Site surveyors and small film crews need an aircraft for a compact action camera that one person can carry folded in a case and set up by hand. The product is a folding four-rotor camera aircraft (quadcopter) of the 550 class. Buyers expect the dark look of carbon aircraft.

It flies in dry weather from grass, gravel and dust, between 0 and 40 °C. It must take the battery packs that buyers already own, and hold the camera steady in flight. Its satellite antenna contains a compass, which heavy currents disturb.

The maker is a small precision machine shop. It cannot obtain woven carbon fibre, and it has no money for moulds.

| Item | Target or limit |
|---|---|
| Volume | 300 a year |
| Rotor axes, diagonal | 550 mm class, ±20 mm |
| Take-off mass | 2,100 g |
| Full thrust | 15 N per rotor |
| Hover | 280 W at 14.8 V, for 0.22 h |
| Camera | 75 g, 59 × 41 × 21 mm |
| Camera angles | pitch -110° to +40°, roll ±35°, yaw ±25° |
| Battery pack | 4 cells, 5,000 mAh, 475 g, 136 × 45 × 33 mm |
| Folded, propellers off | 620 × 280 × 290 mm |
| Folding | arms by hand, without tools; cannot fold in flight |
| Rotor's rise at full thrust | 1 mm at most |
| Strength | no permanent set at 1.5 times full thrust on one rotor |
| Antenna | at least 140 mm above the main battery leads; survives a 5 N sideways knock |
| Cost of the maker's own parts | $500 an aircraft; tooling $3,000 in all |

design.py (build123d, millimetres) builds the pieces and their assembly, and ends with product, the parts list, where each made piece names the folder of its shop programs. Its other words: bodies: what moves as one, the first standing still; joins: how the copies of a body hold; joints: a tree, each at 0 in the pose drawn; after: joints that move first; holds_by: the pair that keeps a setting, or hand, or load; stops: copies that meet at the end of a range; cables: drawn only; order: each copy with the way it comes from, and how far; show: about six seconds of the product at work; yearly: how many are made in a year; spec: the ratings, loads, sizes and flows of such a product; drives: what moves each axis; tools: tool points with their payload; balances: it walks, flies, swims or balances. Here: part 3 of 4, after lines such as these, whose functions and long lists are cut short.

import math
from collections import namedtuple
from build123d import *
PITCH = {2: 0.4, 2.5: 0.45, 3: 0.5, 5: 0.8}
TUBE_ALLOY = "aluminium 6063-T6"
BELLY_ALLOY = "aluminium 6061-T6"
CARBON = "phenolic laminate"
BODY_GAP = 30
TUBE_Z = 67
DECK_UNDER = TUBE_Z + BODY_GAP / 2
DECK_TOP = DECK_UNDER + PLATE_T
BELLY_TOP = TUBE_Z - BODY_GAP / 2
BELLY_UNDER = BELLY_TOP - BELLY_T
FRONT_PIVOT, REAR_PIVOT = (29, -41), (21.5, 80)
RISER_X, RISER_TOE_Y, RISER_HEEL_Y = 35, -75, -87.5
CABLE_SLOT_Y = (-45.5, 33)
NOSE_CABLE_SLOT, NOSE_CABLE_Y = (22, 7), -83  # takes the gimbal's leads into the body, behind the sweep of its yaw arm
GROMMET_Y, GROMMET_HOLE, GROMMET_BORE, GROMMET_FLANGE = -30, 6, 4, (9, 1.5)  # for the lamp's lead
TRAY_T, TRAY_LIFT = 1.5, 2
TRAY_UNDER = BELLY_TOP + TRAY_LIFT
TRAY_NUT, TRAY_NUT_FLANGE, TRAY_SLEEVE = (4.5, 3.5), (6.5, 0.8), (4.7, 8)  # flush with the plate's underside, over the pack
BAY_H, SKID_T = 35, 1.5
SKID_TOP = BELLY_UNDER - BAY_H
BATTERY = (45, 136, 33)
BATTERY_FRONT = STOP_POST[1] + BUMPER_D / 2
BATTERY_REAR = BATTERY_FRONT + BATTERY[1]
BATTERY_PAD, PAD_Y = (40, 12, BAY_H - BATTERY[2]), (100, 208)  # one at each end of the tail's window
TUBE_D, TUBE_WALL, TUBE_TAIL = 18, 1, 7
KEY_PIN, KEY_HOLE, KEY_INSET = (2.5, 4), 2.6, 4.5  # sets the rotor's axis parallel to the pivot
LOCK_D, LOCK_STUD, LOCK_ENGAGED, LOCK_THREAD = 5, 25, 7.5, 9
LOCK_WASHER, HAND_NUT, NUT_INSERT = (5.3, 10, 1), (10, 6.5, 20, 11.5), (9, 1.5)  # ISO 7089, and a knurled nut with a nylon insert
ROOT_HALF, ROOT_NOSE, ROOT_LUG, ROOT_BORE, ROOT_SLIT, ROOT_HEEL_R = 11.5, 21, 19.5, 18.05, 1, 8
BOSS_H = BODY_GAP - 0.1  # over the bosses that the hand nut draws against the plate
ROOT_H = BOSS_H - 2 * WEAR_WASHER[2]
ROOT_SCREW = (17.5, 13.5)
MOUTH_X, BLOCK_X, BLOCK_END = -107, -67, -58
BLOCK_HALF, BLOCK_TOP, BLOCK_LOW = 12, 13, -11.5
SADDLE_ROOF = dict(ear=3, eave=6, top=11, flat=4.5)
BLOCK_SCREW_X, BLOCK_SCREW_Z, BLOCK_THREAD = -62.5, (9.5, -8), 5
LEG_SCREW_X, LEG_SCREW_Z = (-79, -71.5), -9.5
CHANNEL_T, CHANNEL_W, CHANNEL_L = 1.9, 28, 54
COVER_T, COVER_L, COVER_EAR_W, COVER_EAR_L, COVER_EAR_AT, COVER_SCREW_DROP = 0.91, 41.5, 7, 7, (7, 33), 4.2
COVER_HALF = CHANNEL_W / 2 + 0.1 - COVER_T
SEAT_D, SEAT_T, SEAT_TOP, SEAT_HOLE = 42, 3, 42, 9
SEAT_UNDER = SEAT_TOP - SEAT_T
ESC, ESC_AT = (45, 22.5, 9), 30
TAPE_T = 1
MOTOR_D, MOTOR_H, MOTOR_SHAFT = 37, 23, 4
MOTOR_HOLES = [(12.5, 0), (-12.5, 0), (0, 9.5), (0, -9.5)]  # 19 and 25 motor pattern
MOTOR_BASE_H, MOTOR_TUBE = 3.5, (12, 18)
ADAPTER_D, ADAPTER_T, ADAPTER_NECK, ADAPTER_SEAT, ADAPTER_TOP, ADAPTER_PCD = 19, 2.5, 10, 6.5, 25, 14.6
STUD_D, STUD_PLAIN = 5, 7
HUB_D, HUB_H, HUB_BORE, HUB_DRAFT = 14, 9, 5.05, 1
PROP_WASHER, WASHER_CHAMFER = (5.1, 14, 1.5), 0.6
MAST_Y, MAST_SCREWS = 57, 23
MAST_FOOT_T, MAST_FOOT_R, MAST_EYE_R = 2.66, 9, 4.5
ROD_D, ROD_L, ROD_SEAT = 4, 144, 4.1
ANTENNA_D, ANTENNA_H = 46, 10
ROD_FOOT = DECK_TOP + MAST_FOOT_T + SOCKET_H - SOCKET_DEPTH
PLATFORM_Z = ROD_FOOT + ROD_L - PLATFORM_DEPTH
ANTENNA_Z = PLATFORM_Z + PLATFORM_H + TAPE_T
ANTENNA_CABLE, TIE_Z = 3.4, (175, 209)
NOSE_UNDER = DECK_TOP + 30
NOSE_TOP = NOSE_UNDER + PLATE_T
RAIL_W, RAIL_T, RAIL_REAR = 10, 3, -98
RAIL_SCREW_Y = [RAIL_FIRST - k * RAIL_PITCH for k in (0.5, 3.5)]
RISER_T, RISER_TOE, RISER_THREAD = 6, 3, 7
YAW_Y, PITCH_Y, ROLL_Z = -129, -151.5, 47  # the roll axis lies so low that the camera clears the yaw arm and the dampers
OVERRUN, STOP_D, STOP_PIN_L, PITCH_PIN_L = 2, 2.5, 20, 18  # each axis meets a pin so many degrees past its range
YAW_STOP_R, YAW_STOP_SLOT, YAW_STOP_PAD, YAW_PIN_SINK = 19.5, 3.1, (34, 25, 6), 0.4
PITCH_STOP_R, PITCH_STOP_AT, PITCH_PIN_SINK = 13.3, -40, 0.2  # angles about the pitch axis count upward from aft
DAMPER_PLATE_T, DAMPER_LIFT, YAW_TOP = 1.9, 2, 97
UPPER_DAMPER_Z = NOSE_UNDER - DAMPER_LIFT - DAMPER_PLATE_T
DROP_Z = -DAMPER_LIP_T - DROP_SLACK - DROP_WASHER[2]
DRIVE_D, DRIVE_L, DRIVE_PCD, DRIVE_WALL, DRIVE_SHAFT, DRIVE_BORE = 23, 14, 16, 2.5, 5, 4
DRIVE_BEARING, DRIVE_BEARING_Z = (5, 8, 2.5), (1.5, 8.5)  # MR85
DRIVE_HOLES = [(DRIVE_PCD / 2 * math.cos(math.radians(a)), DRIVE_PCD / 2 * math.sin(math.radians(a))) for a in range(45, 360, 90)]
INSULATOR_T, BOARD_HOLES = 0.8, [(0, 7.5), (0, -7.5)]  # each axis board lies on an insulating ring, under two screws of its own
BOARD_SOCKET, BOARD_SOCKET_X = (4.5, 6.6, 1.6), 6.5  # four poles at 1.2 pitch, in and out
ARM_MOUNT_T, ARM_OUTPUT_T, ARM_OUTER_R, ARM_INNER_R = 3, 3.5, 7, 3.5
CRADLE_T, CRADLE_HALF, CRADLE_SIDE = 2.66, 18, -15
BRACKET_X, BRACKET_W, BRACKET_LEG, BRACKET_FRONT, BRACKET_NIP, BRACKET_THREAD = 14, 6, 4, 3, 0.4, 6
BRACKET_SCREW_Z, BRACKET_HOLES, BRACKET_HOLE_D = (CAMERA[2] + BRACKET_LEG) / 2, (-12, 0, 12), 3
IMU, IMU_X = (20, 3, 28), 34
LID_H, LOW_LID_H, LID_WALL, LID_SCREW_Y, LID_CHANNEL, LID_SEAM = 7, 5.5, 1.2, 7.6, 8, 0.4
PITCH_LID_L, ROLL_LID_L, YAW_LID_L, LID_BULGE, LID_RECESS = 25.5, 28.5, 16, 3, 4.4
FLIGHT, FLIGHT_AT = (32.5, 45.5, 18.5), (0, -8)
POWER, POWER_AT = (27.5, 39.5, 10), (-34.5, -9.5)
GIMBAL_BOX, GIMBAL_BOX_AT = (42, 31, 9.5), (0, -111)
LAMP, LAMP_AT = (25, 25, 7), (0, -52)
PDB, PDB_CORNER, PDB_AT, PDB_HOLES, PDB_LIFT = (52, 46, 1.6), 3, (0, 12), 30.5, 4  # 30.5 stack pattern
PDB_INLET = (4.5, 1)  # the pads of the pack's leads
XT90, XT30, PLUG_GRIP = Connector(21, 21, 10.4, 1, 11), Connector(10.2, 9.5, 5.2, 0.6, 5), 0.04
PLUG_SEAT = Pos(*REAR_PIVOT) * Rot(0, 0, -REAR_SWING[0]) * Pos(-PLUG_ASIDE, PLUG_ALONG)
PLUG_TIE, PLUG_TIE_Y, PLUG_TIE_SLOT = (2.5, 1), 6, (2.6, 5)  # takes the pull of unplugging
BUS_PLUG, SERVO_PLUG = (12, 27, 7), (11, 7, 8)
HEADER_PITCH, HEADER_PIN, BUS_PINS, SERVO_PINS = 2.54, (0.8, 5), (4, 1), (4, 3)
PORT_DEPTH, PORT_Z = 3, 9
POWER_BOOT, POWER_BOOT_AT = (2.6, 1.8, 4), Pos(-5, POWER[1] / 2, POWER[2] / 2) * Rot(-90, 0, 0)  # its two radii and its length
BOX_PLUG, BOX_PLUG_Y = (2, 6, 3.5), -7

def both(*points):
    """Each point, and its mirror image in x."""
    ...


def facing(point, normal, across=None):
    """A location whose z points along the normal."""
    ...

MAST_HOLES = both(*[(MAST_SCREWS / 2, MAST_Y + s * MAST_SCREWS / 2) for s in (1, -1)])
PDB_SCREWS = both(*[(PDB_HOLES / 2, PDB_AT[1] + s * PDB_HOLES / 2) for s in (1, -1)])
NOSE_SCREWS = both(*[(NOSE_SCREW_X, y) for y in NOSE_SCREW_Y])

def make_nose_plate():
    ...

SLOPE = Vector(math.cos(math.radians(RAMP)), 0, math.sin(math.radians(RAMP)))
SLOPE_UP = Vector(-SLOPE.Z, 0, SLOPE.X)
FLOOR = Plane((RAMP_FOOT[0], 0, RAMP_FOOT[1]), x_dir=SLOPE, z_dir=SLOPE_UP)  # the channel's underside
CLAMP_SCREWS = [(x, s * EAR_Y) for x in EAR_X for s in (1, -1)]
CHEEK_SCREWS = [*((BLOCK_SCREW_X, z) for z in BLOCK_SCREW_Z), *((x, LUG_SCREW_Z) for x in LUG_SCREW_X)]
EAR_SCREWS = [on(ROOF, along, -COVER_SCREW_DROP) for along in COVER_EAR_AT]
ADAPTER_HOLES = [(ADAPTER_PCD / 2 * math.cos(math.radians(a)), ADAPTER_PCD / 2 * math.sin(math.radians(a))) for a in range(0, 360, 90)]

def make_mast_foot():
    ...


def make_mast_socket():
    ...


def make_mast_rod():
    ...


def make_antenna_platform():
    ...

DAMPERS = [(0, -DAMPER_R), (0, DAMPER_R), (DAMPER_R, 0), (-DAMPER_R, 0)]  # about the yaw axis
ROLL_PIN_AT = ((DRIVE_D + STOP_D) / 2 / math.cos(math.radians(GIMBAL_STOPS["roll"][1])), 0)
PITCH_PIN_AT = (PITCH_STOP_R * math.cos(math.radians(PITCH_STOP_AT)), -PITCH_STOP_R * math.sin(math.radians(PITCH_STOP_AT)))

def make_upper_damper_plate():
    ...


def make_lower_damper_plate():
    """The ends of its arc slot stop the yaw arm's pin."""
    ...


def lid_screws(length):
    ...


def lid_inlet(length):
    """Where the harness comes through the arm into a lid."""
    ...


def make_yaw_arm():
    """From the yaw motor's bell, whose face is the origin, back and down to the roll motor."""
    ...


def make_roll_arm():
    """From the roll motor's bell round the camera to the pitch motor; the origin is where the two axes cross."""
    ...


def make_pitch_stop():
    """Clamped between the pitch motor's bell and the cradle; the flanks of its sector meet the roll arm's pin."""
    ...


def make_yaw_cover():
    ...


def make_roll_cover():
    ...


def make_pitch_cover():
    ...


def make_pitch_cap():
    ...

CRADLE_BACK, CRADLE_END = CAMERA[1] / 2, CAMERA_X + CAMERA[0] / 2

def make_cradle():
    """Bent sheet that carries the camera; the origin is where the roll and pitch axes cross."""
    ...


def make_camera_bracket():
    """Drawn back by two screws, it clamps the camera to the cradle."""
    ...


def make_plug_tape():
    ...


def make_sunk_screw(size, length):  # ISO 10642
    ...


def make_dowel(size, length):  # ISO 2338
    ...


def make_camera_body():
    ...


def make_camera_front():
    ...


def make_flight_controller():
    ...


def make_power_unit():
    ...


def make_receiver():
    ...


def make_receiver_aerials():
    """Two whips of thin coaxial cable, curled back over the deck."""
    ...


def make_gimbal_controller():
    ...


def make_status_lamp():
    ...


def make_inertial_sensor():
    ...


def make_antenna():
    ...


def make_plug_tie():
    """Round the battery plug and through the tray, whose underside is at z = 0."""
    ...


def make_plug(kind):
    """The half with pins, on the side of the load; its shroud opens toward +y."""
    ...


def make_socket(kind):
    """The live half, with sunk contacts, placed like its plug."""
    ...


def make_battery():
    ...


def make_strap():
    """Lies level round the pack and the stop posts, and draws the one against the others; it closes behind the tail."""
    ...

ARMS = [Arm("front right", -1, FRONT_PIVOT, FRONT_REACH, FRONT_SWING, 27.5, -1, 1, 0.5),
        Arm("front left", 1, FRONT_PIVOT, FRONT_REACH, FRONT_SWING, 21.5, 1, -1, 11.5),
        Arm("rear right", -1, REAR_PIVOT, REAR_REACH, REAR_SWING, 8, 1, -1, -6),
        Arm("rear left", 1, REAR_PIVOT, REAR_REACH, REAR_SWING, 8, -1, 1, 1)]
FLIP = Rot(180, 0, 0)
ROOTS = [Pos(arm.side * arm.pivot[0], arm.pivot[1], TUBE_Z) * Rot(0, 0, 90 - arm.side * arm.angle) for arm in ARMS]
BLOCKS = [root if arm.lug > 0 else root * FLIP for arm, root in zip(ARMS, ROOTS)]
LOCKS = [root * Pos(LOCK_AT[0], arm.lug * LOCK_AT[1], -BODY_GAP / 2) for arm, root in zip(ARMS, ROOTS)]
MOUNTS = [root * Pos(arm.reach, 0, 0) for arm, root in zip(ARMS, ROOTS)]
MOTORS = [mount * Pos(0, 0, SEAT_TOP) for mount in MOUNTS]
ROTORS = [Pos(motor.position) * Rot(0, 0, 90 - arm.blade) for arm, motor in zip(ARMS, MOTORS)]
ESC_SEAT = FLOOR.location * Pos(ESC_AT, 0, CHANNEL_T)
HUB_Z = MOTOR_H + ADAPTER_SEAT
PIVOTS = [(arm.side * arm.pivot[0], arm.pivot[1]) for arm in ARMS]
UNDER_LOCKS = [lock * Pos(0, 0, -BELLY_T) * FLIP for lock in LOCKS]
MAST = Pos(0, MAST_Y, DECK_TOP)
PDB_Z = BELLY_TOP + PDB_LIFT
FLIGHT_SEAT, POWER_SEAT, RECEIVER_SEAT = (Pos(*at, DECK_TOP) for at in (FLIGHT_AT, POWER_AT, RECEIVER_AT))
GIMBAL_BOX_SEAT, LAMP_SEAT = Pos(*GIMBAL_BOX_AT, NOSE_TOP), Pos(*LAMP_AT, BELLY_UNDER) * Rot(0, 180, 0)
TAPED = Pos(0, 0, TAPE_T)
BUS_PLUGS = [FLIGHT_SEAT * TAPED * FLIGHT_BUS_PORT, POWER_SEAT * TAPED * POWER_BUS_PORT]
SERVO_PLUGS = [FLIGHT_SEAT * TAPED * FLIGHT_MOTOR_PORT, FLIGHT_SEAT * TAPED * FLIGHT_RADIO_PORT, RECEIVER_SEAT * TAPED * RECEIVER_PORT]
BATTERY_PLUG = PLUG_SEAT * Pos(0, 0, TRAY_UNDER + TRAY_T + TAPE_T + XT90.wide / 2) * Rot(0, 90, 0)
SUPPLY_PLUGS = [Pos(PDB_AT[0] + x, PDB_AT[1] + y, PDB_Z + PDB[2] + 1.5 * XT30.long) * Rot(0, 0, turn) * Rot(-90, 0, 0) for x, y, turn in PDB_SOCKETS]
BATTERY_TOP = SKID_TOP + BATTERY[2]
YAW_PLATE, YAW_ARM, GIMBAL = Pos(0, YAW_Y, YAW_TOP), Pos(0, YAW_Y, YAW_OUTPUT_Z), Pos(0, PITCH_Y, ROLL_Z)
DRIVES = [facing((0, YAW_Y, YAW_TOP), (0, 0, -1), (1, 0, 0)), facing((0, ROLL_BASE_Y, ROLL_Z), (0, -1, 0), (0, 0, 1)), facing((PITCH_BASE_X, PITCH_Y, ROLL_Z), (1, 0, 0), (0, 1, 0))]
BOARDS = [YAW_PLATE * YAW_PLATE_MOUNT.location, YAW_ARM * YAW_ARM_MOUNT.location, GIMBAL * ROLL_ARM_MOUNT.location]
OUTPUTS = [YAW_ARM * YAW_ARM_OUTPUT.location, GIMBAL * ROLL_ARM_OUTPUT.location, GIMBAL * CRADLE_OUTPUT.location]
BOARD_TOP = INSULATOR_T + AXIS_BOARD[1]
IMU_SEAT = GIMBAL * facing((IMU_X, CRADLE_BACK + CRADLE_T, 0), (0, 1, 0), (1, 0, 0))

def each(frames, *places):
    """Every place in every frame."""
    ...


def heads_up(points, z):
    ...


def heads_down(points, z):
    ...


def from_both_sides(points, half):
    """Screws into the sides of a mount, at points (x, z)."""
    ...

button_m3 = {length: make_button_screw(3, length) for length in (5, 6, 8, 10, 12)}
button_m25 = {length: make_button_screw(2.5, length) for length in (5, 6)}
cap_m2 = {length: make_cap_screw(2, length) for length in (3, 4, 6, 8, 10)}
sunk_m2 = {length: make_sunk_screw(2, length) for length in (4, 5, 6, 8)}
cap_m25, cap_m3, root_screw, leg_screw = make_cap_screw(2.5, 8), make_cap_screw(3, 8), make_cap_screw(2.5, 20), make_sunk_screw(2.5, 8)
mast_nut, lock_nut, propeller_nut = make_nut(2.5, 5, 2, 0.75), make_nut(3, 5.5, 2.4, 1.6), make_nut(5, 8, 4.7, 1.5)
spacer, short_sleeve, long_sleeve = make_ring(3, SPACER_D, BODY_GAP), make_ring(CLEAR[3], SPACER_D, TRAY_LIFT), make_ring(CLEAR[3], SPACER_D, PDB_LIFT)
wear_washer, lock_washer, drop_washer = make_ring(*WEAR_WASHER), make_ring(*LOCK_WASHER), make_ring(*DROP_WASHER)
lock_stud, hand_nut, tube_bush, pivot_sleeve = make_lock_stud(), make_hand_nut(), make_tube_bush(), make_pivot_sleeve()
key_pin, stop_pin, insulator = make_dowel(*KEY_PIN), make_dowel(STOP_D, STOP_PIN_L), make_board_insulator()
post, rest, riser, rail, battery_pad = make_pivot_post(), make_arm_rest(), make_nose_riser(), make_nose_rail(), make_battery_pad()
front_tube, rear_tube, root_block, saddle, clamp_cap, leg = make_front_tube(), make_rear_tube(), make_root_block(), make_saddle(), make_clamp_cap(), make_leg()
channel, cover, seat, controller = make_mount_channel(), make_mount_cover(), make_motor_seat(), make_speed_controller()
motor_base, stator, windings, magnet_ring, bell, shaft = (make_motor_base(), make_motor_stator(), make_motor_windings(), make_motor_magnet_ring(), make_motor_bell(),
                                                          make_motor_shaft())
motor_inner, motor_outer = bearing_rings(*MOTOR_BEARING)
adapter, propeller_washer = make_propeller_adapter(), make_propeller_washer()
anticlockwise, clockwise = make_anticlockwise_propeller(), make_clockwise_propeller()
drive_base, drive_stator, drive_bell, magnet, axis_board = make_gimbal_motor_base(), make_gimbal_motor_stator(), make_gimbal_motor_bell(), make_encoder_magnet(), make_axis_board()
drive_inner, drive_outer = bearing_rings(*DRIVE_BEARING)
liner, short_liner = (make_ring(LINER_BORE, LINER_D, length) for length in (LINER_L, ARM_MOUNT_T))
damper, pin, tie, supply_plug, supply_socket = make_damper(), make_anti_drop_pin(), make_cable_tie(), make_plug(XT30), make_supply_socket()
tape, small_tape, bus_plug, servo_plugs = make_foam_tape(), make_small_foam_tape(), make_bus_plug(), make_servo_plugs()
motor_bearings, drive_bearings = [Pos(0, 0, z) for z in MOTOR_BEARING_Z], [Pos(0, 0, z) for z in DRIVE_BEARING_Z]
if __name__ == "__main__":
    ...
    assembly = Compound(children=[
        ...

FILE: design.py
        *[place * button_m3[12] for place in heads_down(PDB_SCREWS, BELLY_UNDER)],  # Board screw
        *[place * lock_nut for place in heads_up(PDB_SCREWS, PDB_Z + PDB[2])],  # Board nut
        *[place * supply_socket for place in SUPPLY_PLUGS],  # Supply socket
        *[place * supply_plug for place in SUPPLY_PLUGS],  # Supply plug

        *[root * front_tube for root in ROOTS[:2]],  # Front tube
        *[root * rear_tube for root in ROOTS[2:]],  # Rear tube
        *[root * facing((-TUBE_TAIL, 0, 0), (1, 0, 0)) * tube_bush for root in ROOTS],  # Tube bush
        *[block * root_block for block in BLOCKS],  # Root block
        *[block * Pos(*ROOT_SCREW, ROOT_HALF) * root_screw for block in BLOCKS],  # Root screw
        *[root * Pos(0, 0, -ROOT_H / 2) * pivot_sleeve for root in ROOTS],  # Pivot sleeve
        *[place * wear_washer for place in [*heads_up(PIVOTS, BELLY_TOP), *heads_down(PIVOTS, DECK_UNDER)]],  # Wear washer
        *[lock * Pos(0, 0, (BODY_GAP - BOSS_H) / 2 + LOCK_ENGAGED - LOCK_STUD) * FLIP * lock_stud for lock in LOCKS],  # Lock stud
        *[lock * lock_washer for lock in UNDER_LOCKS],  # Outer lock washer
        *[lock * Pos(0, 0, LOCK_WASHER[2]) * hand_nut for lock in UNDER_LOCKS],  # Hand nut
        *[mount * saddle for mount in MOUNTS],  # Saddle
        *[mount * Pos(BLOCK_X - KEY_INSET, 0, SADDLE_ROOF["top"]) * FLIP * key_pin for mount in MOUNTS],  # Key pin
        *[mount * clamp_cap for mount in MOUNTS],  # Clamp cap
        *[place * cap_m25 for place in each(MOUNTS, *heads_up(CLAMP_SCREWS, SADDLE_ROOF["ear"]))],  # Clamp screw
        *[mount * leg for mount in MOUNTS],  # Leg
        *[place * leg_screw for place in each(MOUNTS, *[Pos(x, 0, LEG_SCREW_Z) for x in LEG_SCREW_X])],  # Leg screw
        *[mount * channel for mount in MOUNTS],  # Mount channel
        *[place * button_m25[6] for place in each(MOUNTS, *from_both_sides(CHEEK_SCREWS[:2], CHANNEL_W / 2))],  # Cheek screw
        *[mount * seat for mount in MOUNTS],  # Motor seat
        *[place * button_m25[5] for place in each(MOUNTS, *from_both_sides(CHEEK_SCREWS[2:], CHANNEL_W / 2))],  # Seat screw
        *[mount * cover for mount in MOUNTS],  # Mount cover
        *[mount * Pos(BLOCK_SCREW_X, 0, BLOCK_TOP + COVER_T) * button_m25[6] for mount in MOUNTS],  # Cover screw
        *[place * cap_m2[3] for place in each(MOUNTS, *from_both_sides(EAR_SCREWS, COVER_HALF + 2 * COVER_T))],  # Cover ear screw
        *[mount * ESC_SEAT * Rot(0, 0, 90) * tape for mount in MOUNTS],  # Controller tape
        *[mount * ESC_SEAT * TAPED * controller for mount in MOUNTS],  # Speed controller

        *[motor * motor_base for motor in MOTORS],  # Motor base
        *[motor * stator for motor in MOTORS],  # Motor stator
        *[motor * windings for motor in MOTORS],  # Motor windings
        *[place * motor_outer for place in each(MOTORS, *motor_bearings)],  # Motor bearing outer ring
        *[place * motor_inner for place in each(ROTORS, *motor_bearings)],  # Motor bearing inner ring
        *[rotor * shaft for rotor in ROTORS],  # Motor shaft
        *[rotor * magnet_ring for rotor in ROTORS],  # Motor magnet ring
        *[rotor * bell for rotor in ROTORS],  # Motor bell
        *[place * button_m3[6] for place in each(MOTORS, *heads_down(MOTOR_HOLES, -SEAT_T))],  # Motor screw
        *[rotor * Pos(0, 0, MOTOR_H) * adapter for rotor in ROTORS],  # Propeller adapter
        *[place * cap_m2[6] for place in each(ROTORS, *heads_up(ADAPTER_HOLES, MOTOR_H + ADAPTER_T))],  # Adapter screw
        *[rotor * Pos(0, 0, HUB_Z) * anticlockwise for arm, rotor in zip(ARMS, ROTORS) if arm.hand > 0],  # Anticlockwise propeller
        *[rotor * Pos(0, 0, HUB_Z) * clockwise for arm, rotor in zip(ARMS, ROTORS) if arm.hand < 0],  # Clockwise propeller
        *[rotor * Pos(0, 0, HUB_Z + HUB_H) * propeller_washer for rotor in ROTORS],  # Propeller washer
        *[rotor * Pos(0, 0, HUB_Z + HUB_H + PROP_WASHER[2]) * propeller_nut for rotor in ROTORS],  # Propeller nut

        MAST * make_mast_foot(),  # Mast foot-1
        MAST * Pos(0, 0, MAST_FOOT_T) * make_mast_socket(),  # Mast socket-1
        MAST * FLIP * make_sunk_screw(3, 8),  # Socket screw-1
        *[place * cap_m25 for place in heads_up(MAST_HOLES, DECK_TOP + MAST_FOOT_T)],  # Mast screw
        *[place * mast_nut for place in heads_down(MAST_HOLES, DECK_UNDER)],  # Mast nut
        Pos(0, MAST_Y, ROD_FOOT) * make_mast_rod(),  # Mast rod-1
        Pos(0, MAST_Y, PLATFORM_Z) * make_antenna_platform(),  # Antenna platform-1
        Pos(0, MAST_Y, ANTENNA_Z - TAPE_T) * small_tape,  # Antenna tape-1
        Pos(0, MAST_Y, ANTENNA_Z) * make_antenna(),  # Satellite antenna-1
        *[Pos(0, MAST_Y, z) * tie for z in TIE_Z],  # Cable tie

        *[place * tape for place in (FLIGHT_SEAT, POWER_SEAT, RECEIVER_SEAT, GIMBAL_BOX_SEAT * Rot(0, 0, 90))],  # Box tape
        FLIGHT_SEAT * TAPED * make_flight_controller(),  # Flight controller-1
        POWER_SEAT * TAPED * make_power_unit(),  # Power unit-1
        RECEIVER_SEAT * TAPED * make_receiver(),  # Receiver-1

        RECEIVER_SEAT * TAPED * make_receiver_aerials(),  # Receiver aerials-1
        GIMBAL_BOX_SEAT * TAPED * make_gimbal_controller(),  # Gimbal controller-1
        LAMP_SEAT * small_tape,  # Lamp tape-1
        LAMP_SEAT * TAPED * make_status_lamp(),  # Status lamp-1
        *[place * bus_plug for place in BUS_PLUGS],  # Bus plug
        *[place * servo_plugs for place in SERVO_PLUGS],  # Servo plugs
        *[Pos(0, y, BATTERY_TOP) * battery_pad for y in PAD_Y],  # Battery pad
        Pos(0, BATTERY_FRONT, SKID_TOP) * make_battery(),  # Battery-1
        Pos(0, 0, SKID_TOP + BATTERY[2] / 2) * make_strap(),  # Battery strap-1
        PLUG_SEAT * Pos(0, XT90.long / 2, TRAY_UNDER + TRAY_T) * make_plug_tape(),  # Plug tape-1
        BATTERY_PLUG * make_plug(XT90),  # Battery plug-1
        PLUG_SEAT * Pos(0, PLUG_TIE_Y, TRAY_UNDER) * make_plug_tie(),  # Plug tie-1
        BATTERY_PLUG * make_socket(XT90),  # Battery socket-1

        *[Pos(side * RISER_X, 0, 0) * riser for side in (1, -1)],  # Nose riser
        *[place * button_m3[12] for place in heads_up(both((RISER_X, RISER_TOE_Y)), DECK_TOP + RISER_TOE)],  # Riser toe screw
        *[place * button_m3[8] for place in heads_down(both((RISER_X, RISER_HEEL_Y)), DECK_UNDER)],  # Riser heel screw
        Pos(0, 0, NOSE_UNDER) * make_nose_plate(),  # Nose plate-1
        *[Pos(side * RISER_X, 0, NOSE_TOP) * rail for side in (1, -1)],  # Nose rail
        *[place * button_m3[10] for place in heads_up(both(*[(RISER_X, y) for y in RAIL_SCREW_Y]), NOSE_TOP + RAIL_T)],  # Rail screw
        *[place * lock_nut for place in heads_down(both((RISER_X, RAIL_SCREW_Y[1])), NOSE_UNDER)],  # Rail nut
        *[place * button_m3[12] for place in heads_up(NOSE_SCREWS, NOSE_TOP)],  # Nose screw
        *[place * short_sleeve for place in heads_down(NOSE_SCREWS, NOSE_UNDER)],  # Nose spacer
        *[place * lock_nut for place in heads_down(NOSE_SCREWS, UPPER_DAMPER_Z)],  # Nose nut

        Pos(0, YAW_Y, UPPER_DAMPER_Z) * make_upper_damper_plate(),  # Upper damper plate-1
        YAW_PLATE * make_lower_damper_plate(),  # Lower damper plate-1
        *[YAW_PLATE * place * damper for place in heads_up(DAMPERS, 0)],  # Damper
        *[YAW_PLATE * place * pin for place in heads_up(DAMPERS[:2], 0)],  # Anti-drop pin
        *[YAW_PLATE * place * drop_washer for place in heads_up(DAMPERS[:2], DROP_Z)],  # Drop washer
        *[drive * drive_base for drive in DRIVES],  # Gimbal motor base
        *[drive * drive_stator for drive in DRIVES],  # Gimbal motor stator
        *[place * drive_outer for place in each(DRIVES, *drive_bearings)],  # Gimbal bearing outer ring
        *[place * drive_inner for place in each(DRIVES, *drive_bearings)],  # Gimbal bearing inner ring
        *[drive * drive_bell for drive in DRIVES],  # Gimbal motor bell
        *[drive * Pos(0, 0, DRIVE_BEARING_Z[0]) * FLIP * magnet for drive in DRIVES],  # Encoder magnet
        *[board * insulator for board in BOARDS],  # Board insulator
        *[board * Pos(0, 0, INSULATOR_T) * axis_board for board in BOARDS],  # Axis board
        *[place * cap_m2[3] for place in each(BOARDS[:1], *heads_up(BOARD_HOLES, BOARD_TOP))],  # Yaw board screw
        *[place * cap_m2[4] for place in each(BOARDS[1:], *heads_up(BOARD_HOLES, BOARD_TOP))],  # Arm board screw
        *[board * FLIP * liner for board in BOARDS],  # Shaft liner
        *[board * Pos(*lid_inlet(length), 0) * FLIP * short_liner for board, length in zip(BOARDS[1:], (ROLL_LID_L, PITCH_LID_L))],  # Inlet liner
        *[place * sunk_m2[4] for place in each(BOARDS[:1], *heads_up(DRIVE_HOLES, 0))],  # Yaw base screw
        *[place * sunk_m2[5] for place in each(BOARDS[1:], *heads_up(DRIVE_HOLES, 0))],  # Arm base screw
        *[place * sunk_m2[6] for place in each(OUTPUTS[:2], *heads_up(DRIVE_HOLES, 0))],  # Arm output screw
        *[place * sunk_m2[6] for place in each(OUTPUTS[2:], *heads_up(DRIVE_HOLES, 0))],  # Cradle screw
        BOARDS[0] * Pos(YAW_STOP_R, 0, -YAW_PIN_SINK) * FLIP * stop_pin,  # Yaw stop pin-1
        BOARDS[1] * Pos(*ROLL_PIN_AT, 0) * FLIP * stop_pin,  # Roll stop pin-1
        BOARDS[2] * Pos(*PITCH_PIN_AT, -PITCH_PIN_SINK) * FLIP * make_dowel(STOP_D, PITCH_PIN_L),  # Pitch stop pin-1
        DRIVES[2] * Pos(0, 0, DRIVE_L) * make_pitch_stop(),  # Pitch stop-1
        BOARDS[0] * make_yaw_cover(),  # Yaw cover-1
        YAW_ARM * make_yaw_arm(),  # Yaw arm-1
        BOARDS[1] * make_roll_cover(),  # Roll cover-1
        GIMBAL * make_roll_arm(),  # Roll arm-1
        BOARDS[2] * make_pitch_cover(),  # Pitch cover-1
        *[board * place * cap_m2[8] for board, length in zip(BOARDS, (YAW_LID_L, ROLL_LID_L)) for place in heads_up(lid_screws(length), LOW_LID_H)],  # Low lid screw
        *[BOARDS[2] * place * cap_m2[10] for place in heads_up(lid_screws(PITCH_LID_L), LID_H)],  # Lid screw
        BOARDS[2] * Pos(0, 0, LID_H) * make_pitch_cap(),  # Pitch cap-1
        GIMBAL * make_cradle(),  # Cradle-1
        IMU_SEAT * small_tape,  # Sensor tape-1
        IMU_SEAT * TAPED * make_inertial_sensor(),  # Inertial sensor-1
        GIMBAL * make_camera_body(),  # Camera body-1
        GIMBAL * make_camera_front(),  # Camera front-1
        GIMBAL * make_camera_bracket(),  # Camera bracket-1
        *[GIMBAL * facing((BRACKET_X, CRADLE_BACK + CRADLE_T, side * BRACKET_SCREW_Z), (0, 1, 0)) * sunk_m2[8] for side in (1, -1)],  # Bracket screw
    ])


# ================================================================ wiring
def spot(frame, *point):
    return (frame * Pos(*point)).position


def way_in(frame, *way):
    return spot(frame, *way) - frame.position


def via(body, *corners, frame=Pos()):
    """A stretch of a cable that lies still on one body."""
    return body, [spot(frame, *corner) for corner in corners]


def cable(d, finish, *stretches):
    """Each stretch is rounded as widely as its corners allow; from one stretch to the next the cable hangs free."""
    through = []
    for body, points in stretches:
        legs = [b - a for a, b in zip(points, points[1:])]
        ways = [leg.normalized() for leg in legs]
        turns = [0, *(math.tan(math.radians(a.get_angle(b)) / 2) for a, b in zip(ways, ways[1:])), 0]
        room = [leg.length / max(a + b, 1e-6) for leg, a, b in zip(legs, turns, turns[1:])]
        stations = [(points[0], ways[0])]
        for k in range(1, len(legs)):
            run = min(room[k - 1], room[k], CABLE_SWEEP * d) * turns[k]
            stations += [(points[k] - ways[k - 1] * run, ways[k - 1]), (points[k] + ways[k] * run, ways[k])]
        stations.append((points[-1], ways[-1]))
        kept = [this for this, after in zip(stations, stations[1:]) if (after[0] - this[0]).length > 0.2 * d] + stations[-1:]
        through += [[body, [round(v, 2) for v in point], [round(v, 3) for v in way]] for point, way in kept]
    return {"d": d, "finish": finish, "through": through}


def from_supply(k, pole):
    """A lead rises from its plug on the distribution board to just under the deck; pole is -1 for plus."""
    end = spot(SUPPLY_PLUGS[k], pole * XT30.pitch / 2, 0, 0)
    return [end, (end.X, end.Y, DECK_UNDER - 1.7)]


def on_floor(along, across, above):
    return FLOOR.from_local_coords((along, across, above))


def arm_lead(k, d, finish, start, past_post, into_controller):
    """From the body into the tube's inner end, past the pivot's sleeve, and along the tube to the speed controller."""
    arm, (y, z), (across, above) = ARMS[k], past_post, into_controller
    end = on_floor(ESC_AT - ESC[0] / 2, arm.lug * across, above) + Vector(arm.reach, 0, 0)
    knee = end - SLOPE * 4
    return cable(d, finish, via("frame", *start),
                 via(f"{arm.name} arm", (-ROOT_HALF, arm.lug * y, z), (20, arm.lug * y, z), (60, knee.Y, knee.Z), knee, end, frame=ROOTS[k]))


def arm_supply(k, pole, finish):
    side, z, (plug, turn) = ARMS[k].side, TUBE_Z + 1.5 * pole, from_supply(k, pole)
    onward = ([(side * (14 - 1.5 * pole), -5 + pole, turn[2]), (side * (7 - 1.5 * pole), -20, z + 6), (side * 1.5, -33, z), (side * 1.5, -45, z)] if ARMS[k].pivot == FRONT_PIVOT else
              [(side * (14.5 - 1.5 * pole), 29 - pole, turn[2]), (side * (12.5 - 1.5 * pole), 45, z + 6)])
    return arm_lead(k, ARM_WIRE, finish, [plug, turn, *onward], (5.3, 1.5 * pole), (2.2 * pole, 8))


def arm_signal(k):
    side, x = ARMS[k].side, spot(SERVO_PLUGS[0], HEADER_PITCH * (1.5 - (0, 3, 1, 2)[k]), SERVO_PLUG[1], 0)
    down = [x, (x.X, CABLE_SLOT_Y[0] - 1, x.Z)]
    onward = [(x.X, CABLE_SLOT_Y[0] - 1, 78), (side * 8.5, -53, 74)] if ARMS[k].pivot == FRONT_PIVOT else [
        (x.X, CABLE_SLOT_Y[0] - 1, 80), (x.X, -30, 80), (side * 6, 18, 80), (side * 7, 36, 79.5), (side * 11, 52, 76)]
    return arm_lead(k, SIGNAL_WIRE, ("#d83030 rubber", "white rubber")[k % 2], [*down, *onward], (4.7, 3.9), (0, 10.5))


def motor_lead(k, across, finish):
    start = on_floor(ESC_AT + ESC[0] / 2, across, 7)
    return cable(PHASE_WIRE, finish, via(f"{ARMS[k].name} arm", start, start + SLOPE * 6.5, (-20.5, across, SEAT_UNDER + 1), (-17.4, across, SEAT_TOP + 1.9), frame=MOUNTS[k]))


def looped_lead(k):
    """A motor lead whose spare length hangs out through the channel's lower window."""
    inside = [on_floor(*corner) for corner in ((27, -2, CHANNEL_T + TAPE_T + ESC[2]), (20, 1, 14.3), (10.5, 6, 14.3), (10.5, 19, 14.3), (32, 18, 17))]
    return cable(PHASE_WIRE, BLUE, via(f"{ARMS[k].name} arm", *inside, (-24, 16, SEAT_TOP + 3), (-15.5, 9.8, SEAT_TOP + 3.2), frame=MOUNTS[k]))


def across_axis(k, body, core):
    """From an axis board's outgoing socket into its motor's hollow shaft."""
    return via(body, (BOARD_SOCKET[0] / 2 - BOARD_SOCKET_X, core, SOCKET_Z), (0, core, SOCKET_Z), (0, core, -3), frame=BOARDS[k])


def along_arm(k, body, core, way, lid):
    """Out of one motor's shaft, along the arm, and through the wall to the next board's incoming socket."""
    x, sense = lid_inlet(lid)[0], math.copysign(1, way_in(OUTPUTS[k], 0, 1, 0).dot(way_in(BOARDS[k + 1], 0, 1, 0)))
    return via(body, *(spot(OUTPUTS[k], along, sense * core, above) for along, above in ((0, -5), (0, 2.4), *way)),
               *(spot(BOARDS[k + 1], along, core, above) for along, above in ((x + 0.7, -7), (x + 0.7, SOCKET_Z), (BOARD_SOCKET_X + BOARD_SOCKET[0] / 2, SOCKET_Z))))


def harness(core, d, finish):
    """One core of the gimbal's flat harness, from the controller to the inertial sensor; core is its distance from the harness's middle."""
    behind, level = CRADLE_BACK + CRADLE_T + TAPE_T + IMU[1] / 2, YAW_TOP + DAMPER_PLATE_T + SOCKET_Z
    return [cable(d, finish, via("frame", (12 + core, BOX_REAR, BOX_Z - 2), (12 + core, -90, BOX_Z - 2), (12 + core, -90, level), (12 + core, -105 - core / 2, level),
                                 (core, -109 - core / 2, level), spot(BOARDS[0], BOARD_SOCKET_X + BOARD_SOCKET[0] / 2, -core, SOCKET_Z))),
            cable(d, finish, across_axis(0, "frame", -core), along_arm(0, "yaw link", core, [(10, 2.4)], ROLL_LID_L)),
            cable(d, finish, across_axis(1, "yaw link", core), along_arm(1, "roll link", core, [(20, 2.4)], PITCH_LID_L)),
            cable(d, finish, across_axis(2, "roll link", core),
                  via("pitch link", (CRADLE_SIDE - 3.2, 0, -core), (CRADLE_SIDE - 0.6, 0, -core), (CRADLE_SIDE - 0.6, behind, -core), (IMU_X - IMU[0] / 2, behind, -core), frame=GIMBAL))]


def camera_lead(core, finish):
    behind, over = CRADLE_BACK + CRADLE_T + TAPE_T + IMU[1] / 2, CRADLE_HALF + 1
    return cable(HARNESS, finish, via("pitch link", (IMU_X + core, behind, IMU[2] / 2), (IMU_X + core, behind, over), (IMU_X + core, CRADLE_BACK, over), frame=GIMBAL))


def pack_leads(pole, finish):
    """From the pack's rear end up through the notch in the tail to its socket; and from the plug, between the rear arms, to the board."""
    at, x, pad_x = pole * XT90.pitch / 2, 7 + 3 * pole, pole * PDB_INLET[0]
    z, pad_y = spot(BATTERY_PLUG, at, 0, 0).Z, PDB_AT[1] + PDB_INLET[1]
    return [cable(BATTERY_WIRE, MINUS, via("frame", (x, PACK_LEAD_Y, BATTERY_TOP), (x, PACK_LEAD_Y, z), spot(BATTERY_PLUG, at, 2.1 * XT90.long, 0),
                                           spot(BATTERY_PLUG, at, 1.5 * XT90.long, 0))),  # both in black sleeving
            cable(BATTERY_WIRE, finish, via("frame", (pad_x, pad_y, PDB_Z + PDB[2]), (pad_x, pad_y, 72), (pad_x / 2, 52, 72), (0, 72, z), (1, 100, z),
                                            spot(BATTERY_PLUG, at, -12, 0), spot(BATTERY_PLUG, at, 0, 0)))]


CABLE_SWEEP = 8
BATTERY_WIRE, ARM_WIRE, FEED_WIRE, PHASE_WIRE, SIGNAL_WIRE, BUS_WIRE, HARNESS, DATA_WIRE = 4.4, 2.8, 2.2, 2, 1.6, 2.2, 0.8, 0.6
SOCKET_Z = BOARD_TOP + BOARD_SOCKET[2] / 2
PLUS, MINUS, BLUE, GREY = "#d42a22 rubber", "black rubber", "#3a4a9a rubber", "#8c9090 rubber"
POLES = ((-1, PLUS), (1, MINUS))
POWER_FRONT, POWER_REAR, POWER_Z = POWER_AT[1] - POWER[1] / 2, POWER_AT[1] + POWER[1] / 2, DECK_TOP + TAPE_T + POWER[2] / 2
BOX_REAR, BOX_Z = GIMBAL_BOX_AT[1] + GIMBAL_BOX[1] / 2, NOSE_TOP + TAPE_T + GIMBAL_BOX[2] / 2
BOX_INLET = spot(GIMBAL_BOX_SEAT * TAPED, GIMBAL_BOX[0] / 2 + BOX_PLUG[0] / 2, BOX_PLUG_Y, GIMBAL_BOX[2] / 2)
BESIDE_MAST = (ROD_D + ANTENNA_CABLE) / 2
LAMP_LEAD_Z = BELLY_UNDER - 5.5
PACK_LEAD_Y = BATTERY_REAR - 5
CABLES = [
    *[lead for pole, finish in POLES for lead in pack_leads(pole, finish)],
    *[lead for k in range(len(ARMS)) for lead in (*(arm_supply(k, pole, finish) for pole, finish in POLES), arm_signal(k),
                                                  motor_lead(k, -2.2, MINUS), motor_lead(k, 0, MINUS), looped_lead(k) if ARMS[k].name == "front left" else motor_lead(k, 2.2, BLUE))],
    *[cable(FEED_WIRE, finish, via("frame", *from_supply(4, pole), (-7 + 1.4 * pole, -20, DECK_UNDER - 1.7), (-9.6 + 1.4 * pole, -34, 75.5), (-9.6 + 1.4 * pole, -46.5, 75.5),
                                   (-13.1 + 1.4 * pole, -46.5, POWER_Z), (-24.6 + 1.4 * pole, -35, POWER_Z), (-25.6 + 1.4 * pole, POWER_FRONT, POWER_Z))) for pole, finish in POLES],
    *[cable(SIGNAL_WIRE, finish, via("frame", *from_supply(5, pole), (5 - pole, -16, DECK_UNDER - 1.7), (5 - pole, -30, 76), (5 - pole, NOSE_CABLE_Y, 74), (5 - pole, NOSE_CABLE_Y, 96),
                                     (15 - pole, -86, 106), (23 - pole, -88, BOX_Z - 2), (28.5 - pole, -100, BOX_Z),
                                     (28.5 - pole, BOX_INLET.Y + pole, BOX_Z), BOX_INLET + (0, pole, 0)))
      for pole, finish in POLES],
    cable(BUS_WIRE, MINUS, via("frame", spot(POWER_SEAT * TAPED * POWER_BOOT_AT, 0, 0, POWER_BOOT[2]), (POWER_AT[0] + POWER_BOOT_AT.position.X, 22, POWER_Z), (-39, 42, 95), (-18, 44, 93),
                               (-19, 25, 89), (-35, 26, 91), (-33, 50, 99), (-7, 52, 96), spot(BUS_PLUGS[0], 0, BUS_PLUG[1], 0))),
    cable(ANTENNA_CABLE, MINUS, via("frame", (0, MAST_Y - ANTENNA_D / 2 - 2, ANTENNA_Z + 4), (-1, 19, ANTENNA_Z + 4), (-2, 24, 228.5), (BESIDE_MAST, MAST_Y, 225.5), (BESIDE_MAST, MAST_Y, 165),
                                    (14, 52, 132), (16, 50, 102), (11, 27, 75), (-1, 8, 77), (-3, -41, 76), (-3, -54, 92), (-8, -73, 92), (-38, -73, 91), spot(BUS_PLUGS[1], 0, BUS_PLUG[1], 0))),
    cable(BUS_WIRE, GREY, via("frame", (-13, BOX_REAR - 2.5, BOX_Z), (-13, -85, BOX_Z), (-12, -84, 106), (-6, NOSE_CABLE_Y - 1, 94), (-6, NOSE_CABLE_Y - 1, 75), (-6, -62, 77),
                              (-6, -36, 79.5), (-17, -16, 79.5), (-28, 0, 79), (-30, 27, 72), (-31, 29, POWER_Z), (-31, POWER_REAR, POWER_Z))),
    cable(SIGNAL_WIRE, MINUS, via("frame", (0, LAMP_AT[1] + LAMP[1] / 2, LAMP_LEAD_Z), (0, GROMMET_Y - 5.5, LAMP_LEAD_Z), (0, GROMMET_Y, LAMP_LEAD_Z), (0, GROMMET_Y, 62), (0, -16, 74), (0, 18, 75),
                                  (-9, 31, 77), (-9, 31, 90.2), (-9, FLIGHT_AT[1] + FLIGHT[1] / 2 - PORT_DEPTH, 90.2))),
    *[cable(SIGNAL_WIRE, finish, via("frame", spot(SERVO_PLUGS[1], HEADER_PITCH * (k - 1.5), SERVO_PLUG[1], 0), (2.7 + HEADER_PITCH * k, 29 - k, 95 + k), (24, 41 - 2.5 * k, 99 + k / 2),
                                     (38 - k, 55 - 1.5 * k, 98), (48 - 1.5 * k, 41, 96), (32.8 - HEADER_PITCH * k, 32, 93.5), spot(SERVO_PLUGS[2], HEADER_PITCH * (1.5 - k), SERVO_PLUG[1], 0)))
      for k, finish in enumerate(("#e8761c rubber", "#c8401c rubber", "#f09a28 rubber", "#d85a1c rubber"))],
    *[lead for pole, finish in POLES for lead in (*harness(pole * HARNESS / 2, HARNESS, finish), camera_lead(pole * HARNESS / 2, finish))],
    *[lead for side, finish in ((-1, "white rubber"), (1, BLUE)) for lead in harness(side * (HARNESS + DATA_WIRE / 2), DATA_WIRE, finish)],
    *[cable(HARNESS, "copper", via(body, (phase, 4.6, INSULATOR_T), (phase, 4.6, -wall), frame=board))
      for body, board, wall in zip(("frame", "yaw link", "roll link"), BOARDS, (DAMPER_PLATE_T, ARM_MOUNT_T, ARM_MOUNT_T)) for phase in (-1.27, 0, 1.27)],
]


# ================================================================ the product
def copies(name, count, group=0):
    """The names of a piece's copies in one of several equal groups."""
    return [f"{name}-{group * count + k + 1}" for k in range(count)]


def of(group, counts):
    return [copy for name, count in counts.items() for copy in copies(name, count, group)]


def made(name, material, finish, **more):
    return {name: {"folder": name.lower().replace(" ", "_"), "material": material, "finish": finish, **more}}


def standard(bought, *names, **more):
    return {name: {"bought": bought, **more} for name in names}


def black(bought, *names):
    return standard(bought, *names, finish="blackened steel")


def unit(bought, parts):
    return {name: {"bought": bought, "grams": grams, "material": material, "finish": finish, **({"threads": threads[0]} if threads else {})}
            for name, (grams, material, finish, *threads) in parts.items()}


def tapped(size, points, start, end):
    return [{"male": False, "d": size, "pitch": PITCH[size], "from": [x, y, start], "to": [x, y, end]} for x, y in points]


def put(names, way=None, travel=0, **more):
    return {"put": names, **({"from": [round(v, 4) for v in way], "travel": travel} if way else {}), **more}


ABOVE, BELOW, AHEAD, BEHIND, LEFT, RIGHT = (0, 0, 1), (0, 0, -1), (0, -1, 0), (0, 1, 0), (1, 0, 0), (-1, 0, 0)
MOTOR_FIXED = {"Motor base": 1, "Motor stator": 1, "Motor windings": 1, "Motor bearing outer ring": 2}
MOTOR_TURNING = {"Motor bell": 1, "Motor magnet ring": 1, "Motor shaft": 1, "Motor bearing inner ring": 2}
DRIVE_FIXED = {"Gimbal motor base": 1, "Gimbal motor stator": 1, "Gimbal bearing outer ring": 2}
DRIVE_TURNING = {"Gimbal motor bell": 1, "Gimbal bearing inner ring": 2, "Encoder magnet": 1}
GIMBAL_ARM_PIECES = {"Shaft liner": 1, "Inlet liner": 1, "Arm output screw": 4, "Arm base screw": 4, "Arm board screw": 2}
BOARD_PIECES = {"Axis board": 1, "Board insulator": 1}
ARM_PIECES = {"Root block": 1, "Root screw": 1, "Tube bush": 1, "Pivot sleeve": 1, "Lock stud": 1, "Outer lock washer": 1, "Hand nut": 1,
              "Saddle": 1, "Key pin": 1, "Clamp cap": 1, "Clamp screw": 4, "Leg": 1, "Leg screw": 2,
              "Mount channel": 1, "Cheek screw": 4, "Motor seat": 1, "Seat screw": 4, "Mount cover": 1, "Cover screw": 1, "Cover ear screw": 4, "Controller tape": 1,
              "Speed controller": 1, "Motor screw": 4, **MOTOR_FIXED}
ROTOR_PIECES = {"Propeller adapter": 1, "Adapter screw": 4, "Propeller washer": 1, "Propeller nut": 1, **MOTOR_TURNING}
TUBES = [*copies("Front tube", 2), *copies("Rear tube", 2)]
PROPELLERS = ["Anticlockwise propeller-1", "Clockwise propeller-1", "Clockwise propeller-2", "Anticlockwise propeller-2"]
CAMERA_PIECES = ["Camera body-1", "Camera front-1"]
OPEN = {f"{arm.name} fold": arm.swing[1] - arm.angle for arm in ARMS}
FRONT_OPEN, REAR_OPEN = dict(list(OPEN.items())[:2]), dict(list(OPEN.items())[2:])


def arm_steps(k):
    """One arm, built aside."""
    def own(name, count=1):
        return copies(name, count, k)

    def sideways(name):
        return [put(own(name, 4)[first::2], way_in(MOUNTS[k], 0, side, 0), 10) for first, side in ((0, 1), (1, -1))]

    inward, off_the_slope = way_in(MOUNTS[k], -1, 0, 0), way_in(MOUNTS[k], *SLOPE_UP)
    motor, foot = f"{ARMS[k].name} motor", f"{ARMS[k].name} foot"
    return [{"group": motor, "steps": [put(own("Motor seat")), put(of(k, MOTOR_FIXED | MOTOR_TURNING), ABOVE, 10), put(own("Motor screw", 4), BELOW, 15),
                                       put(own("Propeller adapter"), ABOVE, 10), put(own("Adapter screw", 4), ABOVE, 30)]},
            {"group": foot, "steps": [put(own("Clamp cap")), put(own("Leg"), BELOW, 10), put(own("Leg screw", 2), ABOVE, 20)]},
            put(own("Mount channel")), put(own("Controller tape"), off_the_slope, 30), put(own("Speed controller"), off_the_slope, 30),
            put(own("Saddle"), inward, 20), put(own("Key pin"), ABOVE, 10), *sideways("Cheek screw"), put([f"@{motor}"], ABOVE, 20), *sideways("Seat screw"),
            put(own("Mount cover"), off_the_slope, 15), put(own("Cover screw"), ABOVE, 10), *sideways("Cover ear screw"),
            put([TUBES[k]], BELOW, 25), put([f"@{foot}"], BELOW, 15), put(own("Clamp screw", 4), ABOVE, 20),
            put(own("Tube bush"), inward, 10), put(own("Root block"), inward, 35), put(own("Pivot sleeve"), ABOVE, 35),
            put(own("Root screw"), ABOVE if ARMS[k].lug > 0 else BELOW, 25), put(own("Lock stud"), BELOW, 12)]


def drive_steps(k, screws, board_screws, way):
    """A gimbal motor, and its board on the other side of the wall."""
    back = tuple(-v for v in way)
    return [put(of(k, DRIVE_FIXED | DRIVE_TURNING), way, 20), put(screws, back, 10), put([f"Shaft liner-{k + 1}"], back, 22),
            put([f"Board insulator-{k + 1}"], back, 10), put([f"Axis board-{k + 1}"], back, 10), put(board_screws, back, 10)]


GIMBAL_STEPS = [{"group": "yaw arm", "steps": [put(["Yaw arm-1"]), put(["Yaw stop pin-1"], ABOVE, 10), put(["Roll stop pin-1"], AHEAD, 10)]},
                put(["Lower damper plate-1"]), *drive_steps(0, copies("Yaw base screw", 4), copies("Yaw board screw", 2), BELOW),
                put(["Yaw cover-1"], ABOVE, 10), put(copies("Low lid screw", 2), ABOVE, 15),
                put(["@yaw arm"], BELOW, 20), put(copies("Arm output screw", 4), BELOW, 10), *drive_steps(1, copies("Arm base screw", 4), copies("Arm board screw", 2), AHEAD),
                put(["Inlet liner-1"], BEHIND, 10), put(["Roll cover-1"], BEHIND, 10), put(copies("Low lid screw", 2, 1), BEHIND, 15),
                {"group": "roll arm", "steps": [put(["Roll arm-1"]), put(["Pitch stop pin-1"], LEFT, 10)]},
                put(["@roll arm"], AHEAD, 50), put(copies("Arm output screw", 4, 1), AHEAD, 10), *drive_steps(2, copies("Arm base screw", 4, 1), copies("Arm board screw", 2, 1), LEFT),
                put(["Inlet liner-2"], RIGHT, 10), put(["Pitch cover-1"], RIGHT, 10), put(copies("Lid screw", 2), RIGHT, 15), put(["Pitch cap-1"], RIGHT, 10),
                {"group": "cradle", "steps": [put(["Cradle-1"]), put(["Sensor tape-1"], BEHIND, 10), put(["Inertial sensor-1"], BEHIND, 10)]},
                put(["Pitch stop-1"], LEFT, 10), put(["@cradle"], AHEAD, 35), put(copies("Cradle screw", 4), LEFT, 10),
                put(copies("Damper", 4), ABOVE, 10), put(["Upper damper plate-1"], ABOVE, 10), put(copies("Anti-drop pin", 2), ABOVE, 30),
                put(CAMERA_PIECES, AHEAD, 30), put(["Camera bracket-1"], AHEAD, 30), put(copies("Bracket screw", 2), BEHIND, 10)]
NOSE_STEPS = [{"group": "gimbal", "steps": GIMBAL_STEPS},
              put(["Nose plate-1"]), put(copies("Nose rail", 2), ABOVE, 10), put(copies("Rail screw", 2, 1), ABOVE, 15), put(copies("Rail nut", 2), BELOW, 10),
              put(copies("Nose screw", 4), ABOVE, 15), put(copies("Nose spacer", 4), BELOW, 15), put(["@gimbal"], BELOW, 15),
              put(copies("Nose nut", 2), path=[[0, 0, -6.4], [0, 60, 0]]), put(copies("Nose nut", 2, 1), BELOW, 6)]
# The deck carries the two boxes that the distribution board feeds, so that their leads are plugged in before it is lowered.
DECK_STEPS = [{"group": "mast", "steps": [put(["Mast foot-1"]), put(["Mast socket-1"], ABOVE, 10), put(["Socket screw-1"], BELOW, 10)]},
              put(["Top plate-1"]), put(["@mast"], ABOVE, 10), put(copies("Mast screw", 4), ABOVE, 30), put(copies("Mast nut", 4), BELOW, 10),
              put(copies("Nose riser", 2), ABOVE, 10), put(copies("Riser heel screw", 2), BELOW, 10),
              {"group": "nose", "steps": NOSE_STEPS}, put(["@nose"], AHEAD, 60), put(copies("Rail screw", 2), ABOVE, 15),
              put(copies("Box tape", 4), ABOVE, 10), put(["Power unit-1", "Gimbal controller-1"], ABOVE, 25)]
TRAY_STEPS = [put(["Tray-1"]), put(["Plug tape-1"], ABOVE, 10), put(["Battery plug-1"], ABOVE, 10), put(["Plug tie-1"], in_place="tied")]

CARBON_LOOK, RED, BLACK, BRIGHT = "#262724 plastic", "#d92a1c anodised aluminium", "#1e1e20 anodised aluminium", "aluminium"
ANODISED_CARBON_LOOK = "#262724 anodised aluminium"
ALLOY, STRONG_ALLOY, SHEET, STEEL, BRASS = "aluminium 6061-T6", "aluminium 7075-T6", "aluminium 5052-H32", "stainless steel 303", "brass C360"
product = {
    "name": "Folding carbon camera quadcopter, 550 class",
    "yearly": 300,
    "pieces": {
        **made("Bottom plate", BELLY_ALLOY, ANODISED_CARBON_LOOK), **made("Top plate", CARBON, CARBON_LOOK), **made("Tray", CARBON, CARBON_LOOK), **made("Battery skid", CARBON, CARBON_LOOK),
        **made("Nose plate", CARBON, CARBON_LOOK), **made("Nose rail", CARBON, CARBON_LOOK), **made("Nose riser", ALLOY, BLACK),
        **made("Front tube", TUBE_ALLOY, ANODISED_CARBON_LOOK), **made("Rear tube", TUBE_ALLOY, ANODISED_CARBON_LOOK),
        **made("Root block", ALLOY, BLACK), **made("Pivot post", STEEL, "stainless steel"),
        **made("Saddle", ALLOY, RED), **made("Clamp cap", ALLOY, RED), **made("Leg", ALLOY, RED), **made("Motor seat", ALLOY, RED),
        **made("Mount channel", SHEET, RED), **made("Mount cover", SHEET, RED), **made("Tube bush", "PA6", "black plastic"),
        **made("Pivot sleeve", BRASS, "brass"), **made("Pitch stop", SHEET, BLACK), **made("Yaw cover", ALLOY, BLACK), **made("Board insulator", "PET", "black plastic"),
        **made("Mast foot", SHEET, BLACK), **made("Mast socket", ALLOY, BLACK), **made("Mast rod", STRONG_ALLOY, BRIGHT), **made("Antenna platform", ALLOY, BLACK),
        **made("Upper damper plate", SHEET, BLACK), **made("Lower damper plate", SHEET, BLACK), **made("Yaw arm", ALLOY, BLACK), **made("Roll arm", ALLOY, BLACK),
        **made("Roll cover", ALLOY, BLACK), **made("Pitch cover", ALLOY, BLACK), **made("Pitch cap", ALLOY, BRIGHT), **made("Cradle", SHEET, BLACK), **made("Camera bracket", ALLOY, BLACK),
        **made("Distribution board", "FR4", "black plastic"), **made("Battery pad", "foam", "black rubber"), **made("Plug tape", "foam", "black rubber"),
        **{name: {"folder": "foam_tape", "material": "foam", "finish": "black rubber"} for name in ("Controller tape", "Box tape")},
        **{name: {"folder": "small_foam_tape", "material": "foam", "finish": "black rubber"} for name in ("Antenna tape", "Lamp tape", "Sensor tape")},

        **black("ISO7380 M3x5", "Tail screw"), **black("ISO7380 M3x6", "Motor screw"), **black("ISO7380 M3x10", "Rail screw"),
        **black("ISO7380 M3x8 with thread lock", "Belly screw"), **black("ISO7380 M3x8", "Deck screw", "Riser heel screw", "Bay screw", "Skid screw"),
        **black("ISO7380 M3x12", "Tray screw", "Board screw", "Riser toe screw", "Nose screw"), **black("ISO4762 M3x8", "Deck cap screw"), **black("ISO10642 M3x8", "Socket screw"),
        **black("ISO7380 M2.5x5", "Seat screw"), **black("ISO7380 M2.5x6", "Cheek screw", "Cover screw"), **black("ISO4762 M2.5x8", "Clamp screw", "Mast screw"),
        **black("ISO4762 M2.5x20", "Root screw"), **black("ISO10642 M2.5x8", "Leg screw"),
        **black("ISO4762 M2x3", "Cover ear screw", "Yaw board screw"), **black("ISO4762 M2x4", "Arm board screw"), **black("ISO4762 M2x6", "Adapter screw"),
        **black("ISO4762 M2x8", "Low lid screw"), **black("ISO4762 M2x10", "Lid screw"),
        **black("ISO10642 M2x4", "Yaw base screw"), **black("ISO10642 M2x5", "Arm base screw"), **black("ISO10642 M2x6", "Arm output screw", "Cradle screw"), **black("ISO10642 M2x8", "Bracket screw"),

        **black("ISO2338 2.5x4", "Key pin"), **black("ISO2338 2.5x20", "Yaw stop pin", "Roll stop pin"), **black("ISO2338 2.5x18", "Pitch stop pin"),
        **standard("ISO10511 M2.5", "Mast nut"), **standard("ISO10511 M3", "Board nut", "Rail nut", "Nose nut"), **black("ISO7040 M5", "Propeller nut"),
        **standard("FOOT 8x5", "Arm rest"), **black("ISO4026 M5x25", "Lock stud"), **standard("ISO7089 M5", "Outer lock washer"),
        **standard("aluminium round spacer M3 x 30, threaded, outside 6", "Body spacer", grams=1.82, material="aluminium", finish=BLACK, threads=tapped(3, [(0, 0)], 0, BODY_GAP)),
        **standard("aluminium round spacer M3 x 35, threaded, outside 6", "Bay post", grams=2.12, material="aluminium", finish=BLACK, threads=tapped(3, [(0, 0)], 0, BAY_H)),
        **standard("flanged press-in nut M3, knurled shank 4.5, 3.5 long", "Tray nut", grams=0.38, material="steel", finish="zinc steel", threads=tapped(3, [(0, 0)], 0, TRAY_NUT[1])),
        **standard("round spacer M4 x 2, bore 4.7, outside 8, nylon", "Tail spacer", grams=0.08, material="nylon", finish="black plastic"),
        **standard("silicone tubing 6 x 10, 34 long", "Post bumper", grams=2, material="silicone", finish="black rubber"),
        **standard("round spacer M3 x 2, bore 3.2, outside 6, nylon", "Tray spacer", "Nose spacer", grams=0.05, material="nylon", finish="black plastic"),
        **standard("round spacer M3 x 4, bore 3.2, outside 6, nylon", "Board spacer", grams=0.09, material="nylon", finish="black plastic"),
        **standard("plastic washer M6, 6.4 x 12 x 1, thin, nylon", "Wear washer", grams=0.09, material="nylon", finish="black plastic"),
        **standard("plastic washer M4, 4.3 x 12 x 1, wide, nylon", "Drop washer", grams=0.11, material="nylon", finish="white plastic"),
        **standard("self-locking knurled hand nut M5 with nylon insert, 20 x 13, anodised aluminium", "Hand nut", grams=4.9, material="aluminium", finish=BLACK,
                   threads=tapped(LOCK_D, [(0, 0)], 0, HAND_NUT[3] + NUT_INSERT[1])),
        **standard("rubber grommet for a 6 mm hole, 6 x 4, 2 mm panel", "Small grommet", grams=0.24, material="rubber", finish="black rubber"),
        **standard("cable tie 2.5 x 100, nylon, 80 N", "Cable tie", "Plug tie", grams=0.3, material="nylon", finish="black plastic", flexible=True),
        **standard("hook-and-loop strap 20 x 450 with buckle", "Battery strap", grams=6, material="fabric", finish="black plastic", flexible=True),
        **standard("vibration damper ball 15, silicone, for 8.5 holes", "Damper", grams=0.9, material="silicone", finish="#eeece4 rubber"),
        **standard("nylon tubing 3.4 x 3.9, 19 long", "Shaft liner", grams=0.06, material="nylon", finish="white plastic"),
        **standard("nylon tubing 3.4 x 3.9, 3 long", "Inlet liner", grams=0.01, material="nylon", finish="white plastic"),
        **standard("anti-drop pin for damper balls, nylon", "Anti-drop pin", grams=0.3, material="nylon", finish="white plastic"),

        **unit("brushless outrunner motor 3108, 720 rpm/V, 14.8 V 22 A", {
            "Motor base": (10, "aluminium", BRIGHT, tapped(3, MOTOR_HOLES, 0, MOTOR_BASE_H)), "Motor stator": (22, "steel", "steel"), "Motor windings": (15, "copper", "copper"),
            "Motor bearing outer ring": (0.6, "steel", "steel"), "Motor bearing inner ring": (0.4, "steel", "steel"), "Motor shaft": (2.5, "steel", "steel"),
            "Motor magnet ring": (21, "steel", "black paint"), "Motor bell": (7.5, "aluminium", BRIGHT, tapped(2, ADAPTER_HOLES, MOTOR_H, MOTOR_TUBE[1] + 1))}),
        **unit("bolt-on propeller adapter M5 with serrated seat, for the 3108 motor", {
            "Propeller adapter": (3.5, "aluminium", BLACK, [{"male": True, "d": STUD_D, "pitch": PITCH[5], "from": [0, 0, ADAPTER_SEAT + STUD_PLAIN], "to": [0, 0, ADAPTER_TOP]}])}),
        **standard("propeller washer 5.1 x 14 x 1.5, anodised aluminium", "Propeller washer", grams=0.5, material="aluminium", finish=BLACK),
        **unit("propeller 12 x 5.5 inch, anticlockwise, glass-filled nylon, balanced, bore 5", {"Anticlockwise propeller": (18, "nylon", "#b4b8b8 plastic")}),
        **unit("propeller 12 x 5.5 inch, clockwise, glass-filled nylon, balanced, bore 5", {"Clockwise propeller": (18, "nylon", "#b4b8b8 plastic")}),
        **unit("hollow-shaft brushless gimbal motor 1806, bore 4, with encoder magnet, 14.8 V 0.6 A", {
            "Gimbal motor base": (3.5, "aluminium", BLACK, tapped(2, DRIVE_HOLES, 0, DRIVE_WALL)), "Gimbal motor stator": (9, "steel", "copper"),
            "Gimbal bearing outer ring": (0.2, "steel", "steel"), "Gimbal bearing inner ring": (0.15, "steel", "steel"), "Encoder magnet": (0.2, "neodymium", "nickel"),
            "Gimbal motor bell": (10.5, "aluminium", BLACK, tapped(2, DRIVE_HOLES, DRIVE_L, DRIVE_L - DRIVE_WALL))}),
        **unit("action camera 59 x 41 x 21 with its own protected cell", {
            "Camera body": (68, "plastic", "#26282a plastic"), "Camera front": (7, "plastic", "#c4c4be plastic")}),
        **unit("lithium polymer pack 4S 14.8 V 5000 mAh 30C with balance lead", {"Battery": (475, "plastic", "#202226 plastic")}),
        **unit("XT90 socket, 90 A", {"Battery socket": (7, "nylon", "#f0c020 plastic")}),
        **unit("XT90 plug, 90 A", {"Battery plug": (7, "nylon", "#f0c020 plastic")}),
        **unit("XT30 socket for boards, upright, 30 A", {"Supply socket": (0.9, "nylon", "#f0c020 plastic")}),
        **unit("XT30 plug, 30 A", {"Supply plug": (0.9, "nylon", "#f0c020 plastic")}),
        **unit("brushless speed controller 30 A, 2 to 6 cells, opto", {"Speed controller": (22, "plastic", "black plastic")}),
        **unit("round gimbal driver board with angle sensor and two bus sockets, 14.8 V, 1 A to its motor, 3 A through", {"Axis board": (1, "FR4", "black plastic")}),
        **unit("inertial sensor module for gimbal, 5 V", {"Inertial sensor": (4, "plastic", "black plastic")}),
        **unit("gimbal controller, 7.4 to 26 V 3 A", {"Gimbal controller": (22, "aluminium", "#2c2e2c paint")}),
        **unit("multirotor flight controller with gyros and barometer, 5 V 1.5 W", {"Flight controller": (27, "plastic", "#f2a51a plastic")}),
        **unit("power management unit, 7.4 to 26 V in, 5 V 3 A out", {"Power unit": (24, "aluminium", "#2c2e2c paint")}),
        **unit("radio receiver 2.4 GHz, 8 channels, 5 V", {"Receiver": (14, "plastic", "#6b7880 plastic"), "Receiver aerials": (0.6, "plastic", "#8c9090 plastic")}),
        **unit("satellite antenna with compass, 5 V", {"Satellite antenna": (21, "plastic", "white plastic")}),
        **unit("status lamp module, 5 V", {"Status lamp": (11, "plastic", "black plastic")}),
        **unit("four-pin bus plug, 2.54 pitch", {"Bus plug": (2, "plastic", "#9aa0a4 plastic")}),
        **unit("four three-pin servo plugs, 2.54 pitch", {"Servo plugs": (1.2, "plastic", "black plastic")}),
    },
